We supply furniture and fittings to schools and offices, and we buy in the large wall boards that go with them.
We now want our own magnetic dry-wipe whiteboard for walls, with a pen tray.

1. Volume: 20,000 boards a year. It sells in the middle of the market, so cost matters, but it must not look or feel cheap.
2. Size: the standard 1500 x 1000 mm, within 5 mm, tray not counted. The board may stand at most 30 mm off the wall, and the tray at most 100 mm.
3. Writing face: white, at least 1.15 m2, wiped clean with dry felt. Ordinary office magnets must hold paper on it.
4. Mass: at most 10 kg with the tray, so that one person can lift it to the wall.
5. A push of 45 N anywhere on the face, from a palm, wiper, knuckle or marker's end, must leave no mark.
6. Tray: at least 600 mm long and 45 mm deep inside, for 15 N of markers and wipers. It must survive a hand leaning on its front edge with 80 N for a moment. Users shift it at least 250 mm to either side without tools. Markers must not roll off.
7. Fixing: 4 mm screws in 6 mm wall plugs. Holes may be 1.5 mm out, and the board must still hang level. No fixings may show, and it must come down again undamaged.
8. Rooms: indoors, 5 to 35 °C, some unheated, with damp cleaning. The board must stay flat and not rattle.
9. The board's corners must be rounded to at least 25 mm, seen from the front.
10. We have a general factory for metal, plastic and board work, with assembly and finishing, and regular suppliers of timber, glass, castings, sheet and board, profiles, plastics, textiles, adhesives and hardware.

**Design reasoning**

**A stiff face within 10 kg**

Mass and stiffness pull against each other, so I start with the panel. Magnets need steel, and steel weighs 11 kg per millimetre of thickness over the panel's 1.41 m2. A bare 1 mm sheet already breaks the limit. So I want thin steel skins on a light core.

The usual wooden backing loses too: 10 mm of MDF is 14.1 litres, or 10.6 kg at 750 kg/m3. Paper honeycomb is light enough, but its open edges take up damp, and these boards get damp cleaning. I choose 10 mm of rigid extruded polystyrene foam, about 0.5 kg at 35 kg/m3, with 0.4 mm of galvanised steel in front and 0.15 mm behind. The skins' middles lie 10.3 mm apart, which makes the panel about 830 times as stiff in bending as the same steel in one 0.55 mm sheet. Under 45 N in the middle it bends by about 0.25 mm, plus some shear in the foam. The back skin also keeps damp out of the core and stops the face from bowing as it would with steel on one side only.

The front sheet's thickness is set by a knuckle or a marker's end, which presses on a small spot and can crush the foam beneath. I estimate that these dent a 0.25 mm sheet from about 38 N, short of the brief's 45 N. That load grows at least in step with the thickness, so 0.3 mm would take 38 N x 0.3 / 0.25 = 46 N, with almost nothing to spare, and 0.4 mm takes 38 N x 0.4 / 0.25 = 61 N. With 0.5 mm the board would weigh more than 10 kg.

The face comes as whiteboard coil, already primed, lacquered and baked, with a protective film. Our work is then only cutting, and there is no paint line to run. The core is routed, and the three layers are glued and pressed in a jig. Both sheets end 1 mm inside the core's edge, so they can slip that far without standing out.

**One profile round four sides**

The area target leaves up to about 74 mm of frame on each side. I use 45 mm, counted from the board's outline, which gives a 1410 x 910 mm face, or 1.28 m2.

A mitred frame is the obvious choice, but its points miss the 25 mm radius, and it would need separate wall brackets. I saw the rails square instead and join them with moulded corners, which also take the wall screws. All four rails are one extruded 6063-T6 profile, 1400 and 900 mm long, with 1.2 mm walls, anodised. A hollow takes the corner's leg, a band laps the front of the panel, and a shorter flange lies behind it.

The channel is 11.55 mm wide. The panel is 10.55 mm, or 10.65 with its glue lines, so a core 0.5 mm too thick still enters a channel 0.2 mm too narrow. Lengthwise there is 1.6 mm of room. Aluminium grows more than steel, by 1467 mm x 11e-6 x 30 K = 0.5 mm over the brief's range.

That room would rattle. So the back flange flares open at its edge, and a bead of elastic polyurethane is gunned into the flare all round. It holds the panel, yet lets the rails grow. The flare also leads the panel in during assembly.

**Corners that join, hang and hide**

Each ABS connector has two 45 mm legs in the hollows, with 0.15 mm of clearance on each side, and shoulders that set the frame square. One 2.9 mm tapping screw from the back holds each leg. The connector bears on the wall and holds the rails 3 mm off it, so the 2.4 mm screw heads stay clear.

For hanging I weigh keyhole plates against screws driven from the front. Keyholes hide themselves, but they leave nothing to adjust once the board is up. I put a deep well in each connector, with an 8 mm hole in its floor for the 4 mm screw. The screw may stand 2 mm off in any direction, and a 15 mm washer still covers the hole. The board is levelled, then tightened.

A cover must hide the well and come off again. I split the corner's face along a wavy seam. The inner part belongs to the connector and hides the panel's cut-off corner. The outer part is a snap-on cover with a 30 mm corner radius. Two hooks catch on the seam's slanted walls, and a latch at the tip pushes against them. A fingernail in a notch at the tip frees the latch, and then the hooks swing out. At this volume moulds are justified. The connector pulls straight, and the cover needs one slide for the latch's eye.

**A tray that moves but can't fall off**

A full-length tray has nowhere to go. There are about 1357 mm between the corners, so 250 mm of travel each way allows at most 857 mm. I take 750 mm, which leaves 303 mm each way. Screwing the tray on would stop it from sliding, so the rail's outer edge has a groove and the tray hooks into it. All four rails carry the groove, which costs a little metal but saves a second die.

The lean is the hard case. 80 N on the lip acts 68 mm in front of the hook's toe, which makes 5.4 Nm. The toe hangs on the groove's ledge, and a heel about 6 mm behind it presses up on the rail's back wall with some 860 N, spread along the tray. The floor is therefore 3 mm thick at the rail and tapers to 1.7 mm. At the start of the thin part the moment is 80 N x 31 mm = 2.5 Nm, and about 30 mm of length carries that at the yield of 170 MPa. The round lip spreads the load further. The twist in the bottom rail passes through the glue into the panel, which spares the corners.

The lip is a 10 mm tube, slit underneath so that the die needs no core. It stands about 8 mm above the floor, so markers stay on. ABS caps close the ends. Each cap has a key that fills the groove behind the hook, so the tray can't unhook until the caps are pulled off.

**Putting it together**

The panel is pressed and cured first. The long rails go on its top and bottom edges. Each side rail gets two connectors and slides on, and the free legs enter the long rails. The diagonals are compared, and eight screws are driven from the back. With the frame face down, the bead is gunned in and must show no break. On site come plugs, washers, wall screws and covers, then the tray and its two caps. Screws, washers, plugs and adhesive are bought in stock sizes.

**Check against the brief**

- Volume and price: the processes suit 20,000 a year. Not costed. Whether it looks and feels good enough for its price is to be judged on a first board.
- Size: met, 1500 x 1000 mm. The corners stand 25.9 mm off the wall and the tray caps 85.5 mm. The caps hang 4 mm below the corners.
- Face: colour and area met, white and 1.28 m2. The steel takes magnets; how much paper they hold, and how the coat wipes after long use, are to be tested.
- Mass: met. Steel 6.1 kg, rails 1.7, foam 0.5, tray 0.4 and the rest about 0.4 make 9.1 kg. I specify 9.8 kg.
- Push of 45 N: met for a palm or wiper, since even on 1000 mm2 it presses with only 0.045 MPa and the foam bears at least 0.2, and by estimate for a knuckle or a marker's end, which dent the 0.4 mm face from about 61 N. Before release, sample panels must take 45 N from both without a mark. If they don't, denser foam is the way left, at a cost in mass and money: each 10 kg/m3 adds 0.14 kg, where another 0.1 mm of steel adds 1.1 kg, and from 9.8 kg only 0.2 kg is left under the limit.
- Tray: 722 mm clear between the caps, 50 mm deep, a lip 8 mm above the floor to stop markers, rated 20 N, 303 mm of travel each way: met. The lean is to be tested at both ends of travel. At 100 N I estimate 140 MPa in the groove's wall, and foam near its crushing strength at the panel's edge, so this is a load for a moment and not a rating.
- Fixing: met for adjustment, 2 mm, and for nothing showing. The washers' grip, which keeps the board level, and the covers' snap forces, and so their removal without damage, are to be tested.
- Rooms: expansion is provided for. Flatness, rattle, damp and the bead's life are to be tested, as the tray's hook keeps up to 0.45 mm of play and the front edge of the panel has no seal.
- Corner radius: met, 30 mm.

Three more trade-offs remain. The tray's lip can be lifted a few degrees before the flange meets the rail, and the tray is only as central as its user leaves it. The connector's mould has steep shut-offs that will need upkeep.

design.py (build123d, millimetres) builds the pieces and their assembly, and ends with product, the parts list, where each made piece names the folder of its shop programs. Its other words: bodies: what moves as one, the first standing still; joins: how the copies of a body hold; joints: a tree, each at 0 in the pose drawn; stops: copies that meet at the end of a range; order: each copy with the way it comes from, and how far; show: about six seconds of the product at work; stands: false if it is held, hung or bolted down; mounted: what a wall, door or bench holds; in_place: wound, tied or threaded where it sits; carries: the load of its use; yearly: how many are made in a year; spec: the ratings, loads, sizes and flows of such a product.

FILE: design.py
"""Magnetic whiteboard: a steel-faced panel in an aluminium frame, with plastic corners and a pen tray."""
from math import atan2, cos, degrees, radians, sin, tan

from build123d import *


WIDTH, HEIGHT = 1500, 1000
DRAFT, FINE_DRAFT = 1, 0.5  # on walls, and on what fits or springs
SLOPE, FINE_SLOPE = tan(radians(DRAFT)), tan(radians(FINE_DRAFT))
SNUG, PLAY, FIT = 0.15, 0.2, 0.5  # gaps where a piece is guided, where it is located, and where it passes
ROOT_R = 0.6  # inside corners of the mouldings

# Panel
FACE_T, CORE_T, BACK_T = 0.4, 10, 0.15  # a knuckle or a marker's end would dent a thinner face
PANEL_T = FACE_T + CORE_T + BACK_T
PANEL_W, PANEL_H = WIDTH - 33, HEIGHT - 33  # 1.6 of play between the rails' webs
PANEL_CUT = 56  # corners cut off to clear the connectors
SKIN_IN = 1  # the sheets end inside the core's edge, so they may slip this far in gluing

# Rail: y runs inward from its outer edge, z forward from its back
RAIL_FACE, BEAD_W, BEAD_R, BEAD_RISE = 41, 12.5, 8, 1.5
RAIL_D, RAIL_WALL, TIP_R = 20, 1.2, 0.4
GROOVE_D, GROOVE_MOUTH, GROOVE_LEDGE = 3, 4.8, 2.4  # in the outer edge; the tray hangs on its ledge
HOLLOW_W = 6.3  # takes the connector's leg
FLANGE_W, FLARE_L, FLARE_DROP = 28, 3.5, 2  # back flange, with a flared mouth that leads the panel in
BED_GAP = 1  # behind the panel: room for a core 0.5 too thick in a channel 0.2 too narrow
THROAT_Y = FLANGE_W + RAIL_WALL / 4
GLUE_TOE, GLUE_CUT = 3, 35  # the glue bead stands this far out of the flare, and cuts across the corners
HOLLOW_Y = GROOVE_D + RAIL_WALL
WEB_Y = HOLLOW_Y + HOLLOW_W + RAIL_WALL
LEDGE_Z = RAIL_WALL + GROOVE_MOUTH
BAND_Z = RAIL_D - BEAD_RISE
PANEL_Z = BAND_Z - RAIL_WALL - PANEL_T
SCREW_Y = HOLLOW_Y + HOLLOW_W / 2
SCREW_FROM_END = 15
PILOT_D, CLEAR_D = 2.3, 3.4  # for ST2.9 tapping screws

# Corner: x and y run inward from the board's outline, z forward from the wall
OVERHANG, CORNER_R, CORNER_EDGE_R = 4, 30, 8
ARC_AT, ARC_R, ARC_EDGE_R = 9, 63, 1.2
SEAM_IN, SEAM_KNEE, SEAM_ANGLE = 14, 51.5, 22
SEAM_KNEE_R, SEAM_NOSE_R, SEAM_GAP = 14, 12, 0.3
WALL = 2.4
SHIELD_T, SHIELD_ROOT_R = 3.4, 0.9  # over the bands, which may bear on it when the bottom rail twists
STAND_OFF = 3  # room for the frame screws' heads, and for hooking the tray in
RAIL_END, SHOULDER_T = 50, 3  # the connector's shoulders
SHIELD_Z = STAND_OFF + RAIL_D + FIT
CORNER_H = SHIELD_Z + WALL
SKIRT_Z, PRY_W, PRY_H = 0.5, 12, 3  # the cover's rim, and the notch at its tip for a fingernail
LEG_L, LEG_TOP, LEG_WALL, LEG_BOSS, LEG_LEAD = 45, 20.5, 1.8, 6, 1.2
PILOT_TAPER = 0.15  # draft of the moulded pilot holes
RIB_T = 1.4
LEG_W = HOLLOW_W - 2 * SNUG
LEG_Y, LEG_Z = OVERHANG + SCREW_Y, STAND_OFF + RAIL_WALL
WELL_AT, WELL_D, WELL_WALL, WELL_FLOOR = 26, 20, 1.6, 3
WELL_LEAD, WELL_LEAD_CONE = 0.8, 70  # leads the cover's spigot in
WALL_HOLE_D = 8  # a 4 mm screw may stand 2 off in any direction, and the plug's 6 mm drill passes
WASHER_D, WASHER_BORE, WASHER_T = 15, 4.3, 1.2
SPIGOT_L, SPIGOT_WALL, SPIGOT_LEAD = 4, 1.4, 0.7
HOOK_AT, HOOK_W, HOOK_T, HOOK_LEAD = 18, 9, 1.6, 30
CATCH_Z, CATCH, BARB_LAND = 9, 0.8, 0.5
BARB_Z = CATCH_Z - PLAY
# The latch at the cover's tip: x runs inward along the diagonal from the inside of the connector's wall
LATCH_X, LATCH_W, LATCH_T, LATCH_END, LATCH_LEAD = 1.4, 14, 1.8, 8, 1
EYE_Z, EYE_W, EYE_H, RAMP = 10.5, 6, 3, 42  # its eye, and the angle of its barb's two ramps
TIP_BARB_W = EYE_W - 2 * FIT
TIP_CREST, TIP_CREST_Z = LATCH_X + (SHIELD_Z - EYE_Z) * FINE_SLOPE + CATCH, EYE_Z + CATCH / tan(radians(RAMP))
TIP_AT = CORNER_R - (CORNER_R - OVERHANG - WALL) * cos(radians(45))
TIP = Location((TIP_AT, TIP_AT, 0), (0, 0, 45))
STOCK = 120  # plain shapes are drawn this large, then trimmed
DIAGONAL = Plane(origin=(0, 0, 0), z_dir=(1, -1, 0))
LONG_RAIL, SIDE_RAIL = WIDTH - 2 * RAIL_END, HEIGHT - 2 * RAIL_END

# Tray: in the bottom rail's axes, centred under it
TRAY_OVERALL, LIP_D, TRAY_DROP = 750, 10, 5.5
TRAY_D, TRAY_FLANGE = 80, 14
TRAY_T, TRAY_TIP_T, TRAY_FLAT_Z = 3, 1.7, 44  # thick at the rail, to bear a hand that leans on the lip
NECK_T, TOE_T, TOE_L = 2.4, 1.3, 2  # the hook that hangs in the rail's groove
FLANGE_GAP = 0.8  # under the rail: the lip can rise until the hook has the play of a sliding profile
LIP_WALL, LIP_SLIT = 1.5, 4  # the lip is a C, open underneath
NECK_Z = LEDGE_Z - SNUG - NECK_T
FLOOR_Y = TRAY_TIP_T - TRAY_DROP
LIP_Y, LIP_Z = LIP_D / 2 - TRAY_DROP, TRAY_D - LIP_D / 2
CAP_W, CAP_NOSE_R, CAP_EDGE_R = 14, 7.5, 3
CAP_HEEL_R, CAP_WALL, CAP_END, CAP_OPEN, CAP_SEAT = 3.3, 1.8, 2, 22, 6
CAP_STOPS_Z, PEG_L, PEG_WALL = (28, 66), 11, 1.2
CLIP_Z, CLIP_W, CLIP_T, CLIP_GAP = 54, 16, 1.2, 0.1  # spring tongue over the tray's floor
NIB_W, NIB_H, NIB_RAMP, NIB_HOLE_D, NIB_HOLE_AT = 2, 0.9, 60, 3, 6.5  # its nib, and the tray's hole
CAP_MOUTH, CAP_FLOOR = Plane.YZ.offset(CAP_SEAT - CAP_W), Plane.YZ.offset(CAP_SEAT - CAP_END)
CAP_HEEL = LIP_Y - CAP_NOSE_R + CAP_HEEL_R, CAP_HEEL_R
KEY_T, KEY_Z = NECK_Z - RAIL_WALL - 2 * SNUG, (NECK_Z + RAIL_WALL) / 2
TRAY_L = TRAY_OVERALL - 2 * CAP_SEAT
NIB_HOLES_X = [side * (TRAY_L / 2 - NIB_HOLE_AT) for side in (-1, 1)]
TRAY_TRAVEL = 303.5  # each way along the rail, until a cap meets a corner cover


def frame_screw_x(length):
    return [side * (length / 2 - SCREW_FROM_END) for side in (-1, 1)]


def corners_at(sketch, *points):
    """The sketch's vertices at these points."""
    return [sketch.vertices().sort_by_distance((*point, 0))[0] for point in points]


def panel_layer(thickness, inset):
    with BuildPart() as layer:
        with BuildSketch() as outline:
            Rectangle(PANEL_W - 2 * inset, PANEL_H - 2 * inset)
            chamfer(outline.vertices(), PANEL_CUT)
        extrude(amount=thickness)
    return layer.part


def make_writing_sheet():
    return panel_layer(FACE_T, SKIN_IN)


def make_core():
    return panel_layer(CORE_T, 0)


def make_back_sheet():
    return panel_layer(BACK_T, SKIN_IN)


def make_glue_bead():
    """A fillet on the back sheet, gunned into the rails' open flares; it fills them from the mouth to the throat."""
    inset, mouth = OVERHANG + THROAT_Y, FLANGE_W + FLARE_L - THROAT_Y
    with BuildPart() as bead:
        with BuildSketch(mode=Mode.PRIVATE) as throats:
            Rectangle(WIDTH - 2 * inset, HEIGHT - 2 * inset)
            chamfer(throats.vertices(), GLUE_CUT)
        with BuildSketch(Plane.YZ), Locations((inset - HEIGHT / 2, 0)):
            Polygon((0, 0), (0, -BED_GAP), (mouth, -BED_GAP - FLARE_DROP), (mouth + GLUE_TOE, 0), align=None)
        sweep(path=throats.wire(), transition=Transition.RIGHT)
    return bead.part


def rail_section():
    """A hollow bead with a groove in its edge, a flat band in front of the panel and a flared flange behind it."""
    band_back, front, groove_end = BAND_Z - RAIL_WALL, RAIL_D - RAIL_WALL, LEDGE_Z + GROOVE_LEDGE
    flange_front = PANEL_Z - BED_GAP
    flange_back = flange_front - RAIL_WALL
    flare = (FLANGE_W + FLARE_L, flange_back - FLARE_DROP), (FLANGE_W + FLARE_L, flange_front - FLARE_DROP)
    bend = (FLANGE_W - RAIL_WALL / 4, flange_back), (THROAT_Y, flange_front)
    groove = ((0, LEDGE_Z), (RAIL_WALL, LEDGE_Z), (RAIL_WALL, groove_end), (GROOVE_D, groove_end),
              (GROOVE_D, RAIL_WALL), (0, RAIL_WALL))
    outline = ((0, 0), (WEB_Y, 0), (WEB_Y, flange_back), bend[0], *flare, bend[1], (WEB_Y, flange_front),
               (WEB_Y, band_back), (RAIL_FACE, band_back), (RAIL_FACE, BAND_Z))
    hollow = ((RAIL_WALL, groove_end + RAIL_WALL), (HOLLOW_Y, groove_end + RAIL_WALL), (HOLLOW_Y, RAIL_WALL),
              (HOLLOW_Y + HOLLOW_W, RAIL_WALL), (HOLLOW_Y + HOLLOW_W, front))
    with BuildSketch() as section:
        Polygon(*outline, (BEAD_W, BAND_Z), (BEAD_W, RAIL_D), (0, RAIL_D), *groove, align=None)
        Polygon(*hollow, (RAIL_WALL, front), align=None, mode=Mode.SUBTRACT)
        fillet(corners_at(section, (0, RAIL_D)), BEAD_R)
        fillet(corners_at(section, (RAIL_WALL, front)), BEAD_R - RAIL_WALL)
        fillet(corners_at(section, (BEAD_W, RAIL_D)), RAIL_WALL)
        fillet(corners_at(section, *outline, *groove, *hollow), TIP_R)
    return section.sketch


def rail(length):
    with BuildPart() as part:
        with BuildSketch(Plane.YZ):
            add(rail_section())
        extrude(amount=length / 2, both=True)
        with BuildSketch():
            with Locations([(x, SCREW_Y) for x in frame_screw_x(length)]):
                Circle(CLEAR_D / 2)
        extrude(amount=RAIL_WALL, mode=Mode.SUBTRACT)
    return part.part


def make_long_rail():
    """The top and the bottom rail."""
    return rail(LONG_RAIL)


def make_side_rail():
    return rail(SIDE_RAIL)


def inside_seam(inward, height, taper=DRAFT):
    """All that lies on the board's side of the wavy seam between cover and shield."""
    a = radians(SEAM_ANGLE)
    nose = SEAM_IN + (SEAM_KNEE - SEAM_IN) * cos(a) / (sin(a) + cos(a))
    knees = (SEAM_KNEE, SEAM_IN), (SEAM_IN, SEAM_KNEE)
    with BuildPart() as part:
        with BuildSketch() as plan:
            Polygon((nose, nose), knees[0], (STOCK, SEAM_IN), (STOCK, STOCK), (SEAM_IN, STOCK), knees[1], align=None)
            fillet(corners_at(plan, *knees), SEAM_KNEE_R)
            fillet(corners_at(plan, (nose, nose)), SEAM_NOSE_R)
            if inward:
                offset(amount=-inward, kind=Kind.INTERSECTION, mode=Mode.REPLACE)
        extrude(amount=height, taper=taper)
    return part.part


def corner_disc(inset=0):
    """The quarter-round inner edge of the corner, full size at the front."""
    with BuildPart() as part:
        with Locations(Location((ARC_AT, ARC_AT, CORNER_H / 2), (0, 0, 225))):
            Cone(ARC_R - inset - CORNER_H * SLOPE, ARC_R - inset, CORNER_H)
    return part.part


def hook_places():
    """A place on each of the seam's two slanted straights, with x toward the board."""
    x = SEAM_KNEE - HOOK_AT * sin(radians(SEAM_ANGLE))
    y = SEAM_IN + HOOK_AT * cos(radians(SEAM_ANGLE))
    return [Location((x, y, 0), (0, 0, SEAM_ANGLE)), Location((y, x, 0), (0, 0, 90 - SEAM_ANGLE))]


def cup(inset, shoulder):
    """The connector's body between the rail ends, drafted toward the wall; with insets, its pocket."""
    side = RAIL_END - shoulder - OVERHANG - inset
    with BuildPart() as part:
        with BuildSketch(Plane.XY.offset(inset)) as plan:
            with Locations((OVERHANG + inset, OVERHANG + inset)):
                Rectangle(side, side, align=Align.MIN)
            fillet(corners_at(plan, (0, 0)), CORNER_R - OVERHANG - inset)
        extrude(amount=SHIELD_Z - inset)
        draft(part.faces().filter_by(Axis.Z, reverse=True), Plane.XY.offset(SHIELD_Z), -DRAFT)
    return part.part


def high_shoulders():
    """Inward of the legs the shoulders rise to the shield, and seat the rails' webs and bands."""
    with BuildPart() as part:
        with BuildSketch(Plane.XY.offset(LEG_TOP)):
            with Locations((SEAM_IN + FIT, SEAM_IN + FIT)):
                Rectangle(STOCK / 2, STOCK / 2, align=Align.MIN)
        extrude(amount=SHIELD_Z - LEG_TOP, taper=DRAFT)
    return part.part


def tip_barb():
    """Stands inside the connector's tip, and catches in the latch's eye with a ramp each way."""
    ramp, high = (TIP_CREST + FIT) / tan(radians(RAMP)), TIP_CREST_Z + BARB_LAND
    with BuildPart() as barb:
        with BuildSketch(Plane.XZ):
            Polygon((-FIT, TIP_CREST_Z - ramp), (TIP_CREST, TIP_CREST_Z), (TIP_CREST, high), (-FIT, high + ramp), align=None)
        extrude(amount=TIP_BARB_W / 2, both=True)
    return barb.part.moved(TIP)


def catch_notches():
    """Windows from the back: two whose ceilings the cover's hooks catch under, and one beneath the barb."""
    with BuildPart() as part:
        with BuildSketch():
            with Locations(hook_places()), Locations((WALL / 2, 0)):
                Rectangle(2 * WALL, HOOK_W + 1)
            with Locations(TIP):
                Rectangle(3 * WALL, EYE_W)
        extrude(amount=CATCH_Z, taper=DRAFT)
    return part.part


def connector_leg():
    """A cored channel with a screw boss and a lead-in, which fills the hollow of the rail that runs along x."""
    boss, end = RAIL_END + SCREW_FROM_END, RAIL_END + LEG_L
    slots = (RAIL_END, boss - LEG_BOSS / 2), (boss + LEG_BOSS / 2, end - LEG_WALL - LEG_LEAD)
    with BuildPart() as leg:
        with BuildSketch(Plane.XY.offset(LEG_TOP)) as plan:
            with Locations((RAIL_END - WALL / 2, LEG_Y)):
                Rectangle(LEG_L + WALL / 2, LEG_W, align=(Align.MIN, Align.CENTER))
            fillet(plan.vertices().group_by(Axis.X)[-1], 2 * LEG_LEAD)
        extrude(amount=LEG_Z - LEG_TOP)
        draft(leg.faces().filter_by(Axis.Z, reverse=True), Plane.XY.offset(LEG_TOP), -FINE_DRAFT)
        with BuildSketch(Plane.XZ.offset(-LEG_Y)):
            Polygon((end - 3 * LEG_LEAD, LEG_Z), (end, LEG_Z), (end, LEG_Z + LEG_LEAD), align=None)
        extrude(amount=LEG_W, both=True, mode=Mode.SUBTRACT)
        with BuildSketch(Plane.XY.offset(LEG_TOP)):
            for start, stop in slots:
                with Locations(((start + stop) / 2, LEG_Y)):
                    RectangleRounded(stop - start, LEG_W - 2 * LEG_WALL, LEG_WALL / 2)
        extrude(amount=LEG_Z + LEG_WALL - LEG_TOP, taper=FINE_DRAFT, mode=Mode.SUBTRACT)
        fillet(leg.edges(Select.LAST).group_by(Axis.Z)[0], ROOT_R)
        with Locations((boss, LEG_Y, (LEG_Z + LEG_TOP) / 2)):
            Cone((PILOT_D + PILOT_TAPER) / 2, (PILOT_D - PILOT_TAPER) / 2, LEG_TOP - LEG_Z, mode=Mode.SUBTRACT)
    return leg.part


def connector_shield():
    """The fixed inner part of the corner's face, with a rim that follows the rails and the panel."""
    steps = ((OVERHANG + BEAD_W + FIT, SHIELD_Z), (OVERHANG + RAIL_FACE + FIT, STAND_OFF + BAND_Z + FIT),
             (STOCK, STAND_OFF + BAND_Z - RAIL_WALL + FIT))
    with BuildPart() as shield:
        add(corner_disc())
        fillet(shield.edges().group_by(Axis.Z)[-1], ARC_EDGE_R)
        add(corner_disc(WALL).moved(Pos(0, 0, -SHIELD_T)), mode=Mode.SUBTRACT)
        for width, height in steps:
            Box(STOCK, width, height, align=Align.MIN, mode=Mode.SUBTRACT)
            Box(width, STOCK, height, align=Align.MIN, mode=Mode.SUBTRACT)
        add(inside_seam(0, CORNER_H), mode=Mode.INTERSECT)
    return shield.part


def connector_rib():
    """Ties a shoulder to the screw well over its whole height, beside the leg's root."""
    ends = Vector(WELL_AT, WELL_AT), Vector(RAIL_END - WALL / 2, SEAM_IN + FIT + RIB_T)
    span = ends[1] - ends[0]
    with BuildPart() as rib:
        with BuildSketch():
            with Locations((ends[0] + ends[1]) / 2):
                Rectangle(span.length, RIB_T + 2 * SHIELD_Z * SLOPE, rotation=degrees(atan2(span.Y, span.X)))
        extrude(amount=SHIELD_Z, taper=DRAFT)
    return rib.part


def make_corner_connector():
    well_r, well_depth = WELL_D / 2 + WELL_WALL, SHIELD_Z - WELL_FLOOR
    with BuildPart() as room:  # what the cover closes
        with Locations((0, 0, LEG_TOP)):
            Box(STOCK, STOCK, CORNER_H, align=Align.MIN)
        add(high_shoulders(), mode=Mode.SUBTRACT)
        add(cup(WALL, SHOULDER_T))
        add(inside_seam(0, CORNER_H), mode=Mode.SUBTRACT)
        with Locations((WELL_AT, WELL_AT, SHIELD_Z / 2)):  # well for the wall screw; the cover seats on its rim
            Cone(well_r + SHIELD_Z * SLOPE, well_r, SHIELD_Z, mode=Mode.SUBTRACT)
        fillet(room.edges().group_by(Axis.Z)[0], ROOT_R)
    with BuildPart() as connector:
        add(cup(0, 0))
        add(room.part, mode=Mode.SUBTRACT)
        add(inside_seam(WALL, CORNER_H), mode=Mode.SUBTRACT)
        add(tip_barb())
        add(catch_notches(), mode=Mode.SUBTRACT)
        add(connector_shield())
        under = connector.edges().filter_by_position(Axis.Z, CORNER_H - SHIELD_T, CORNER_H - SHIELD_T)
        fillet([edge for edge in under if max(edge.center()) < RAIL_END], SHIELD_ROOT_R)
        for feature in connector_leg(), connector_rib():
            add([feature, feature.mirror(DIAGONAL)])
        with Locations((WELL_AT, WELL_AT, WELL_FLOOR + well_depth / 2)):
            Cone(WELL_D / 2 - well_depth * SLOPE, WELL_D / 2, well_depth, mode=Mode.SUBTRACT)
        with Locations((WELL_AT, WELL_AT, SHIELD_Z)):
            CounterSinkHole(WALL_HOLE_D / 2, WELL_D / 2 + WELL_LEAD, SHIELD_Z, WELL_LEAD_CONE)
    return connector.part


def cover_block(inset):
    """The cover's rounded outside, or with an inset its inside, before it is trimmed."""
    with BuildPart() as part:
        with BuildSketch(Plane.XY.offset(SKIRT_Z)):
            with Locations((STOCK / 2, STOCK / 2)):
                RectangleRounded(STOCK - 2 * inset, STOCK - 2 * inset, CORNER_R - inset)
        extrude(amount=CORNER_H - SKIRT_Z - inset, taper=DRAFT)
        fillet(part.edges().group_by(Axis.Z)[-1], CORNER_EDGE_R - inset)
    return part.part


def hook_flanks(bottom):
    """The hook's drafted width, from the cover's face down to this height."""
    with BuildPart() as part:
        with BuildSketch(Plane.YZ):
            low = HOOK_W / 2 - (CORNER_H - bottom) * SLOPE
            Polygon((-low, bottom), (low, bottom), (HOOK_W / 2, CORNER_H), (-HOOK_W / 2, CORNER_H), align=None)
        extrude(amount=2 * WALL, both=True)
    return part.part


def cover_hook():
    """A spring arm with a ramp and a square barb; it swings out of its notch once the tip's latch has let go."""
    barb = CATCH_Z * SLOPE + CATCH
    front = -SEAM_GAP + (SHIELD_Z - BARB_Z) * SLOPE
    tip = BARB_Z - BARB_LAND - (barb + SEAM_GAP) / tan(radians(HOOK_LEAD))
    root = -SEAM_GAP - HOOK_T
    with BuildPart() as hook:
        with BuildSketch(Plane.XZ) as profile:
            Polygon((root, SHIELD_Z), (root + (SHIELD_Z - tip) * SLOPE, tip), (-SEAM_GAP, tip),
                    (barb, BARB_Z - BARB_LAND), (barb, BARB_Z), (front, BARB_Z), (-SEAM_GAP, SHIELD_Z),
                    (-SEAM_GAP - PLAY, SHIELD_Z + WALL / 2), (root - WALL, SHIELD_Z), align=None)
            fillet(corners_at(profile, (root, SHIELD_Z)), ROOT_R)
        extrude(amount=HOOK_W, both=True)
        add(hook_flanks(0), mode=Mode.INTERSECT)
    return hook.part


def latch_eye(length):
    """The opening in the latch, widening inward over this length."""
    with BuildPart() as part:
        with BuildSketch(Plane.YZ.offset(LATCH_X - FIT)):
            with Locations((0, EYE_Z + EYE_H / 2)):
                Rectangle(EYE_W, EYE_H)
        extrude(amount=length, taper=-FINE_DRAFT)
    return part.part.moved(TIP)


def cover_latch():
    """A spring arm at the tip, which pushes against the two hooks; its bevelled end finds the connector's rim."""
    with BuildPart() as latch:
        with BuildSketch(Plane.XY.offset(SHIELD_Z)):
            with Locations((LATCH_X + LATCH_T / 2, 0)):
                Rectangle(LATCH_T, LATCH_W)
        extrude(amount=LATCH_END - SHIELD_Z, taper=FINE_DRAFT)
        chamfer(latch.edges().group_by(Axis.Z)[0].sort_by(Axis.X)[0], LATCH_LEAD)
        root = latch.edges().group_by(Axis.Z)[-1]
        with Locations((LATCH_X + LATCH_T / 2, 0, SHIELD_Z + FIT / 2)):  # a patch of the cover's face
            Box(LATCH_T + 3 * ROOT_R, LATCH_W + 3 * ROOT_R, FIT)
        fillet([latch.edges().sort_by_distance(edge.center())[0] for edge in root], ROOT_R)
    return latch.part.moved(TIP) - latch_eye(2 * LATCH_T)

def make_corner_cover():
    hook = cover_hook()
    with BuildPart() as cover:
        add(cover_block(0))
        add(cover_block(WALL), mode=Mode.SUBTRACT)
        add(corner_disc(), mode=Mode.INTERSECT)
        add(inside_seam(-SEAM_GAP, CORNER_H, taper=0), mode=Mode.SUBTRACT)
        with BuildSketch():  # pry notch
            with Locations(TIP):
                Rectangle(CORNER_R, PRY_W)
        extrude(amount=SKIRT_Z + PRY_H, taper=DRAFT, mode=Mode.SUBTRACT)
        add(cover_latch())
        with Locations(hook_places()):
            add(hook)
        # Spigot that enters the screw well
        outside = WELL_D / 2 - PLAY
        inside, narrowing = outside - SPIGOT_WALL, SPIGOT_L * SLOPE
        with Locations((WELL_AT, WELL_AT, SHIELD_Z - SPIGOT_L / 2)):
            Cone(outside - narrowing, outside, SPIGOT_L)
            chamfer(cover.edges(Select.LAST).sort_by(Axis.Z)[0], SPIGOT_LEAD)
            Cone(inside + narrowing, inside, SPIGOT_L, mode=Mode.SUBTRACT)
    return cover.part

def tray_section():
    """A heel and a hook under the rail, a step down to a tapering floor, and a round, open lip.

    The toe hangs on the groove's ledge and the heel bears up on the rail's back wall; a raised lip frees the fit.
    """
    step, mitre = TRAY_DROP - TRAY_T - FLANGE_GAP, TRAY_T * tan(radians(22.5))
    foot, under = TRAY_FLANGE + step, -FLANGE_GAP - TRAY_T
    neck, toe, top = NECK_Z + NECK_T, NECK_Z + NECK_T + TOE_L, RAIL_WALL + TOE_T
    hook = ((under, 0), (0, 0), (0, RAIL_WALL), (-FLANGE_GAP, RAIL_WALL + FLANGE_GAP), (-FLANGE_GAP, NECK_Z),
            (top, NECK_Z), (top, toe), (RAIL_WALL, toe), (RAIL_WALL, neck), (-FLANGE_GAP, neck))
    inner = (under, TRAY_FLANGE - mitre), (-FLANGE_GAP - step, foot)
    outer = (-FLANGE_GAP, TRAY_FLANGE), (-TRAY_DROP, foot - mitre)
    with BuildSketch() as section:
        Polygon(*hook, outer[0], inner[1], (FLOOR_Y, TRAY_FLAT_Z), (FLOOR_Y, LIP_Z), (-TRAY_DROP, LIP_Z), outer[1],
                inner[0], align=None)
        with Locations((LIP_Y, LIP_Z)):
            Circle(LIP_D / 2)
            Circle(LIP_D / 2 - LIP_WALL, mode=Mode.SUBTRACT)
            Rectangle(LIP_D, LIP_SLIT, align=(Align.MAX, Align.CENTER), mode=Mode.SUBTRACT)
        fillet(corners_at(section, *outer), TRAY_T)
        fillet(corners_at(section, *inner, (FLOOR_Y, LIP_Z - LIP_D / 2)), TRAY_T / 2)
        fillet(corners_at(section, *hook), TIP_R)
        fillet(section.vertices().filter_by_position(Axis.Y, LIP_Z - LIP_SLIT / 2, LIP_Z + LIP_SLIT / 2), TIP_R)
    return section.sketch


def make_tray():
    with BuildPart() as tray:
        with BuildSketch(Plane.YZ):
            add(tray_section())
        extrude(amount=TRAY_L / 2, both=True)
        with BuildSketch(Plane.XZ.offset(TRAY_DROP)):
            with Locations([(x, CLIP_Z) for x in NIB_HOLES_X]):
                Circle(NIB_HOLE_D / 2)
        extrude(amount=-TRAY_TIP_T, mode=Mode.SUBTRACT)
    return tray.part


def cap_outline(inset):
    """A wedge from a small round at the wall to a large one about the lip."""
    nose = LIP_Y, LIP_Z
    rise = 2 * degrees(atan2(CAP_NOSE_R - CAP_HEEL_R, LIP_Z - CAP_HEEL_R))
    with BuildSketch() as outline:
        with BuildLine():
            front = CenterArc(nose, CAP_NOSE_R - inset, -rise, 180 + rise)
            back = CenterArc(CAP_HEEL, CAP_HEEL_R - inset, 180, 180 - rise)
            Line(front @ 1, back @ 0)
            Line(back @ 1, front @ 0)
        make_face()
    return outline.sketch


def cap_block():
    with BuildPart() as part:
        with BuildSketch(CAP_MOUTH):
            add(cap_outline(0))
        extrude(amount=CAP_W, taper=DRAFT)
        fillet(part.edges().group_by(Axis.X)[-1], CAP_EDGE_R)
    return part.part


def cap_key():
    """A stem and a blade that fills the groove's mouth behind the tray's hook, so that the hook can't leave."""
    heel, top = CAP_HEEL[0] - CAP_HEEL_R + CAP_WALL, GROOVE_D - PLAY
    with BuildPart() as key:
        for low, length in (heel, CAP_SEAT - CAP_END), (0, CAP_W - CAP_END):
            with BuildSketch(CAP_FLOOR):
                with Locations(((low + top) / 2, KEY_Z)):
                    Rectangle(top - low, KEY_T)
            extrude(amount=-length, taper=FINE_DRAFT)
        chamfer(key.edges().group_by(Axis.X)[0], TIP_R)
    return key.part


def nib_outline():
    """Along x and y: the nib's steep side lies at the near edge of the tray's hole, its gentle side leads in."""
    edge = -NIB_HOLE_AT + (NIB_HOLE_D ** 2 - NIB_W ** 2) ** 0.5 / 2
    run, clip, mouth = 1 / tan(radians(NIB_RAMP)), FLOOR_Y + CLIP_GAP, CAP_MOUTH.origin.X
    return ((edge + CLIP_GAP * run, clip), (edge, clip + CLIP_T / 2), (mouth, clip + CLIP_T / 2), (mouth, clip + PLAY),
            (edge - (NIB_H - CLIP_GAP) * run - PLAY, clip - NIB_H), (edge - (NIB_H - CLIP_GAP) * run, clip - NIB_H))


def nib_window():
    """Through the cap's end, as far as the nib."""
    nib = nib_outline()[-1][0]
    with BuildPart() as part:
        with BuildSketch(Plane.YZ.offset(nib)):
            with Locations((FLOOR_Y + CLIP_GAP + PLAY - NIB_W / 2, CLIP_Z)):
                Rectangle(NIB_W, NIB_W)
        extrude(amount=CAP_SEAT - nib, taper=-FINE_DRAFT)
    return part.part


def make_right_cap():
    """The tray's cut end lies at x = 0, against two stop ribs and the key's stem."""
    depth = CAP_W - CAP_END
    with BuildPart() as cap:
        add(cap_block())
        with BuildSketch(CAP_MOUTH):
            add(cap_outline(CAP_WALL))
        extrude(amount=depth, taper=DRAFT, mode=Mode.SUBTRACT)
        fillet(cap.edges(Select.LAST).group_by(Axis.X)[-1], ROOT_R)
        with BuildSketch(CAP_MOUTH):  # the rim is open where the flange lies under the rail
            with Locations((CAP_HEEL[0], CAP_OPEN)):
                Rectangle(CAP_OPEN, 2 * CAP_OPEN, align=(Align.MIN, Align.MAX))
        extrude(amount=depth, taper=DRAFT, mode=Mode.SUBTRACT)
        with BuildSketch(CAP_FLOOR):  # stop ribs
            with Locations([(0, z) for z in CAP_STOPS_Z]):
                Rectangle(STOCK, CLIP_T)
            add(cap_outline(CAP_WALL / 2), mode=Mode.INTERSECT)
        extrude(amount=CAP_END - CAP_SEAT, taper=DRAFT)
        peg, narrowing = LIP_D / 2 - LIP_WALL - SNUG, PEG_L * FINE_SLOPE
        with Locations(Location((CAP_FLOOR.origin.X - PEG_L / 2, LIP_Y, LIP_Z), (0, -90, 0))):  # peg in the lip
            Cone(peg, peg - narrowing, PEG_L)
            chamfer(cap.edges(Select.LAST).sort_by(Axis.X)[0], TIP_R)
            Cone(peg - PEG_WALL, peg - PEG_WALL + narrowing, PEG_L, mode=Mode.SUBTRACT)
        with BuildSketch(CAP_FLOOR):  # spring tongue
            with Locations((FLOOR_Y + CLIP_GAP + CLIP_T / 2, CLIP_Z)):
                Rectangle(CLIP_T, CLIP_W)
        extrude(amount=-depth, taper=FINE_DRAFT)
        fillet(cap.edges(Select.LAST).group_by(Axis.X)[-1], ROOT_R)
        add(nib_window(), mode=Mode.SUBTRACT)
        with BuildSketch(Plane.XY.offset(CLIP_Z)):
            Polygon(*nib_outline(), align=None)
        extrude(amount=NIB_W / 2, both=True)
        add(cap_key())
    return cap.part


def make_left_cap():
    return make_right_cap().mirror(Plane.YZ)


def turned(*points):
    with BuildPart() as part:
        with BuildSketch(Plane.XZ):
            Polygon(*points, align=None)
        revolve(axis=Axis.Z)
    return part.part


def make_tapping_screw():
    """ST2.9 x 9.5, pan head."""
    return turned((0, -9.5), (0.3, -9.5), (1.45, -7.2), (1.45, 0), (2.75, 0), (2.75, 1.4), (1.8, 2.4), (0, 2.4))


def make_wall_screw():
    """Pan-head screw 4 x 40."""
    return turned((0, -40), (0.4, -40), (2, -36.8), (2, 0), (3.8, 0), (3.8, 1.9), (2.55, 3.3), (0, 3.3))


def make_wall_washer():
    return turned((WASHER_BORE / 2, 0), (WASHER_D / 2, 0), (WASHER_D / 2, WASHER_T), (WASHER_BORE / 2, WASHER_T))


def make_wall_plug():
    return turned((1.5, -30), (2.4, -30), (3, -27), (3, -1), (5, -0.5), (5, 0), (1.5, 0))


if __name__ == "__main__":
    # The wall is the plane y = 0; the tray caps are the lowest points
    board = Location((0, 0, HEIGHT / 2 - OVERHANG + CAP_NOSE_R - LIP_Y), (90, 0, 0))
    # Corners, and the rails that start at them, counterclockwise from the bottom left
    corners = [board * Location((x * WIDTH / 2, y * HEIGHT / 2, 0), (0, 0, 90 * i))
               for i, (x, y) in enumerate([(-1, -1), (1, -1), (1, 1), (-1, 1)])]
    lengths = LONG_RAIL, SIDE_RAIL, LONG_RAIL, SIDE_RAIL
    rails = [corner * Pos(RAIL_END + length / 2, OVERHANG, STAND_OFF) for corner, length in zip(corners, lengths)]
    bottom, right, top, left = rails
    # The panel stands on the bottom rail's web and its face lies against the bands
    panel = bottom * Pos(0, WEB_Y + PANEL_H / 2, PANEL_Z)
    frame_screws = [place * Pos(x, SCREW_Y, 0) * Rot(180, 0, 0)
                    for place, length in zip(rails, lengths) for x in frame_screw_x(length)]
    wells = [corner * Pos(WELL_AT, WELL_AT, 0) for corner in corners]

    long_rail, side_rail = make_long_rail(), make_side_rail()
    connector, cover = make_corner_connector(), make_corner_cover()
    screw, wall_screw, washer, plug = make_tapping_screw(), make_wall_screw(), make_wall_washer(), make_wall_plug()
    assembly = Compound(children=[
        panel * Pos(0, 0, BACK_T + CORE_T) * make_writing_sheet(),  # Writing sheet-1
        panel * Pos(0, 0, BACK_T) * make_core(),  # Core-1
        panel * make_back_sheet(),  # Back sheet-1
        board * Pos(0, 0, STAND_OFF + PANEL_Z) * make_glue_bead(),  # Glue bead-1
        bottom * long_rail,  # Bottom rail-1
        top * long_rail,  # Top rail-1
        left * side_rail,  # Side rail-1
        right * side_rail,  # Side rail-2
        *[corner * connector for corner in corners],  # Corner connector
        *[corner * cover for corner in corners],  # Corner cover
        *[place * screw for place in frame_screws],  # Frame screw
        bottom * make_tray(),  # Tray-1
        bottom * Pos(-TRAY_L / 2, 0, 0) * make_left_cap(),  # Left cap-1
        bottom * Pos(TRAY_L / 2, 0, 0) * make_right_cap(),  # Right cap-1
        *[well * Pos(0, 0, WELL_FLOOR) * washer for well in wells],  # Wall washer
        *[well * Pos(0, 0, WELL_FLOOR + WASHER_T) * wall_screw for well in wells],  # Wall screw
        *[well * plug for well in wells],  # Wall plug
    ])


def copies(name, count):
    return [f"{name}-{i + 1}" for i in range(count)]


BLUE, SILVER = "#364666 plastic", "anodised aluminium"
FRONT, BACK, UP, DOWN, LEFT, RIGHT = [0, -1, 0], [0, 1, 0], [0, 0, 1], [0, 0, -1], [-1, 0, 0], [1, 0, 0]
product = {
    "name": "Magnetic whiteboard 1500 x 1000",
    "yearly": 20000,
    "pieces": {
        # Whiteboard coil, which comes galvanised, primed and coated with a baked dry-wipe lacquer; it is only cut here
        "Writing sheet": {"folder": "writing_sheet", "material": "galvanised steel DX51D", "finish": "#f7f8fa paint"},
        "Core": {"folder": "core", "material": "foam", "finish": "white foam"},
        "Back sheet": {"folder": "back_sheet", "material": "galvanised steel DX51D", "finish": "zinc steel"},
        "Bottom rail": {"folder": "long_rail", "material": "aluminium 6063-T6", "finish": SILVER},
        "Top rail": {"folder": "long_rail", "material": "aluminium 6063-T6", "finish": SILVER},
        "Side rail": {"folder": "side_rail", "material": "aluminium 6063-T6", "finish": SILVER},
        "Corner connector": {"folder": "corner_connector", "material": "ABS", "finish": BLUE},
        "Corner cover": {"folder": "corner_cover", "material": "ABS", "finish": BLUE},
        "Tray": {"folder": "tray", "material": "aluminium 6063-T6", "finish": SILVER},
        "Left cap": {"folder": "left_cap", "material": "ABS", "finish": BLUE},
        "Right cap": {"folder": "right_cap", "material": "ABS", "finish": BLUE},
        "Glue bead": {"bought": "elastic polyurethane adhesive", "material": "rubber", "finish": "grey rubber",
                      "grams": 65},
        "Frame screw": {"bought": "TAPPING 2.9x9.5"},
        "Wall screw": {"bought": "TAPPING 4x40"},
        "Wall washer": {"bought": "mudguard washer 4.3 x 15 x 1.2", "material": "mild steel S235",
                        "finish": "zinc steel", "grams": 1.5},
        "Wall plug": {"bought": "nylon wall plug 6 x 30", "material": "PA6", "finish": "grey plastic", "grams": 0.6},
    },
    "bodies": {"board": ["Bottom rail-1"], "tray": ["Tray-1", "Left cap-1", "Right cap-1"]},
    "joins": [
        # Solvent-free polyurethane over the whole face; the glue lines, 0.05 each, are not drawn
        ["Writing sheet-1", "Core-1", "glue"],
        ["Back sheet-1", "Core-1", "glue"],
        # The glue bead ties the panel into the rails, and the panel then takes the tray's twist off the corners
        *[["Glue bead-1", name, "glue"]
          for name in ("Back sheet-1", "Bottom rail-1", "Top rail-1", "Side rail-1", "Side rail-2")],
        *[[a, b, "snap"] for a, b in zip(copies("Corner cover", 4), copies("Corner connector", 4))],
        ["Left cap-1", "Tray-1", "snap"],
        ["Right cap-1", "Tray-1", "snap"],
    ],
    "joints": [{"name": "tray", "type": "slide", "on": "board", "moves": "tray",
                "at": [0, -STAND_OFF - LEDGE_Z, CAP_NOSE_R - LIP_Y], "axis": RIGHT, "range": [-TRAY_TRAVEL, TRAY_TRAVEL]}],
    "stops": [{"joint": "tray", "at": -TRAY_TRAVEL, "between": ["Left cap-1", "Corner cover-1"]},
              {"joint": "tray", "at": TRAY_TRAVEL, "between": ["Right cap-1", "Corner cover-2"]}],
    "order": [
        # The three layers are laid up against the stops of one jig, and pressed
        {"put": ["Writing sheet-1"]},
        {"put": ["Core-1"], "from": BACK, "travel": 30},
        {"put": ["Back sheet-1"], "from": BACK, "travel": 30},
        {"put": ["Bottom rail-1"], "from": DOWN, "travel": 50},
        {"put": ["Top rail-1"], "from": UP, "travel": 50},
        {"group": "left side", "steps": [
            {"put": ["Side rail-1"]},
            {"put": ["Corner connector-1"], "from": DOWN, "travel": 60},
            {"put": ["Corner connector-4"], "from": UP, "travel": 60}]},
        {"put": ["@left side"], "from": LEFT, "travel": 100},
        {"group": "right side", "steps": [
            {"put": ["Side rail-2"]},
            {"put": ["Corner connector-2"], "from": DOWN, "travel": 60},
            {"put": ["Corner connector-3"], "from": UP, "travel": 60}]},
        {"put": ["@right side"], "from": RIGHT, "travel": 100},
        {"put": copies("Frame screw", 8), "from": BACK, "travel": 20},
        # The frame lies face down, so that the panel rests on the bands while the glue sets. The nozzle is drawn along
        # the mouth of each flare, and the fillet must show unbroken from the flare's tip to the back sheet
        {"put": ["Glue bead-1"], "in_place": "poured"},
        # The plugs sit in the wall, and the board is brought up to them
        {"put": copies("Wall plug", 4), "from": BACK, "travel": 20},
        {"put": copies("Wall washer", 4), "from": FRONT, "travel": 30},
        {"put": copies("Wall screw", 4), "from": FRONT, "travel": 70},
        {"put": copies("Corner cover", 4), "from": FRONT, "travel": 35},
        # The tray is packed loose. On the hung board it is raised into the groove and drawn forward onto the ledge;
        # then each cap's key is raised into the groove, and the cap is pushed on
        {"put": ["Tray-1"], "path": [[0, TOE_L + SNUG, 0], [0, 0, -30]]},
        {"put": ["Left cap-1"], "path": [[-CAP_W, 0, 0], [0, 0, -30]]},
        {"put": ["Right cap-1"], "path": [[CAP_W, 0, 0], [0, 0, -30]]},
    ],
    "show": [{"move": {"tray": 250}, "seconds": 1.5}, {"move": {"tray": -250}, "seconds": 3},
             {"move": {"tray": 0}, "seconds": 1.5}],
    "stands": False,
    "mounted": copies("Wall plug", 4) + copies("Wall screw", 4),
    # Markers and a wiper on the tray, and a hand's push, which the glued panel takes as a whole
    "carries": [{"on": ["Tray-1"], "newtons": 20}, {"on": ["Writing sheet-1"], "newtons": 50, "way": BACK}],
    "spec": {"size": [WIDTH, None, HEIGHT], "grams": 9800,
             # A hand that leans on the tray's lip for a moment
             "loads": [{"on": "Tray-1", "newtons": 100, "way": DOWN,
                        "at": [TRAY_OVERALL / 2 - 25, -STAND_OFF - LIP_Z, CAP_NOSE_R + LIP_D / 2]}]},
}
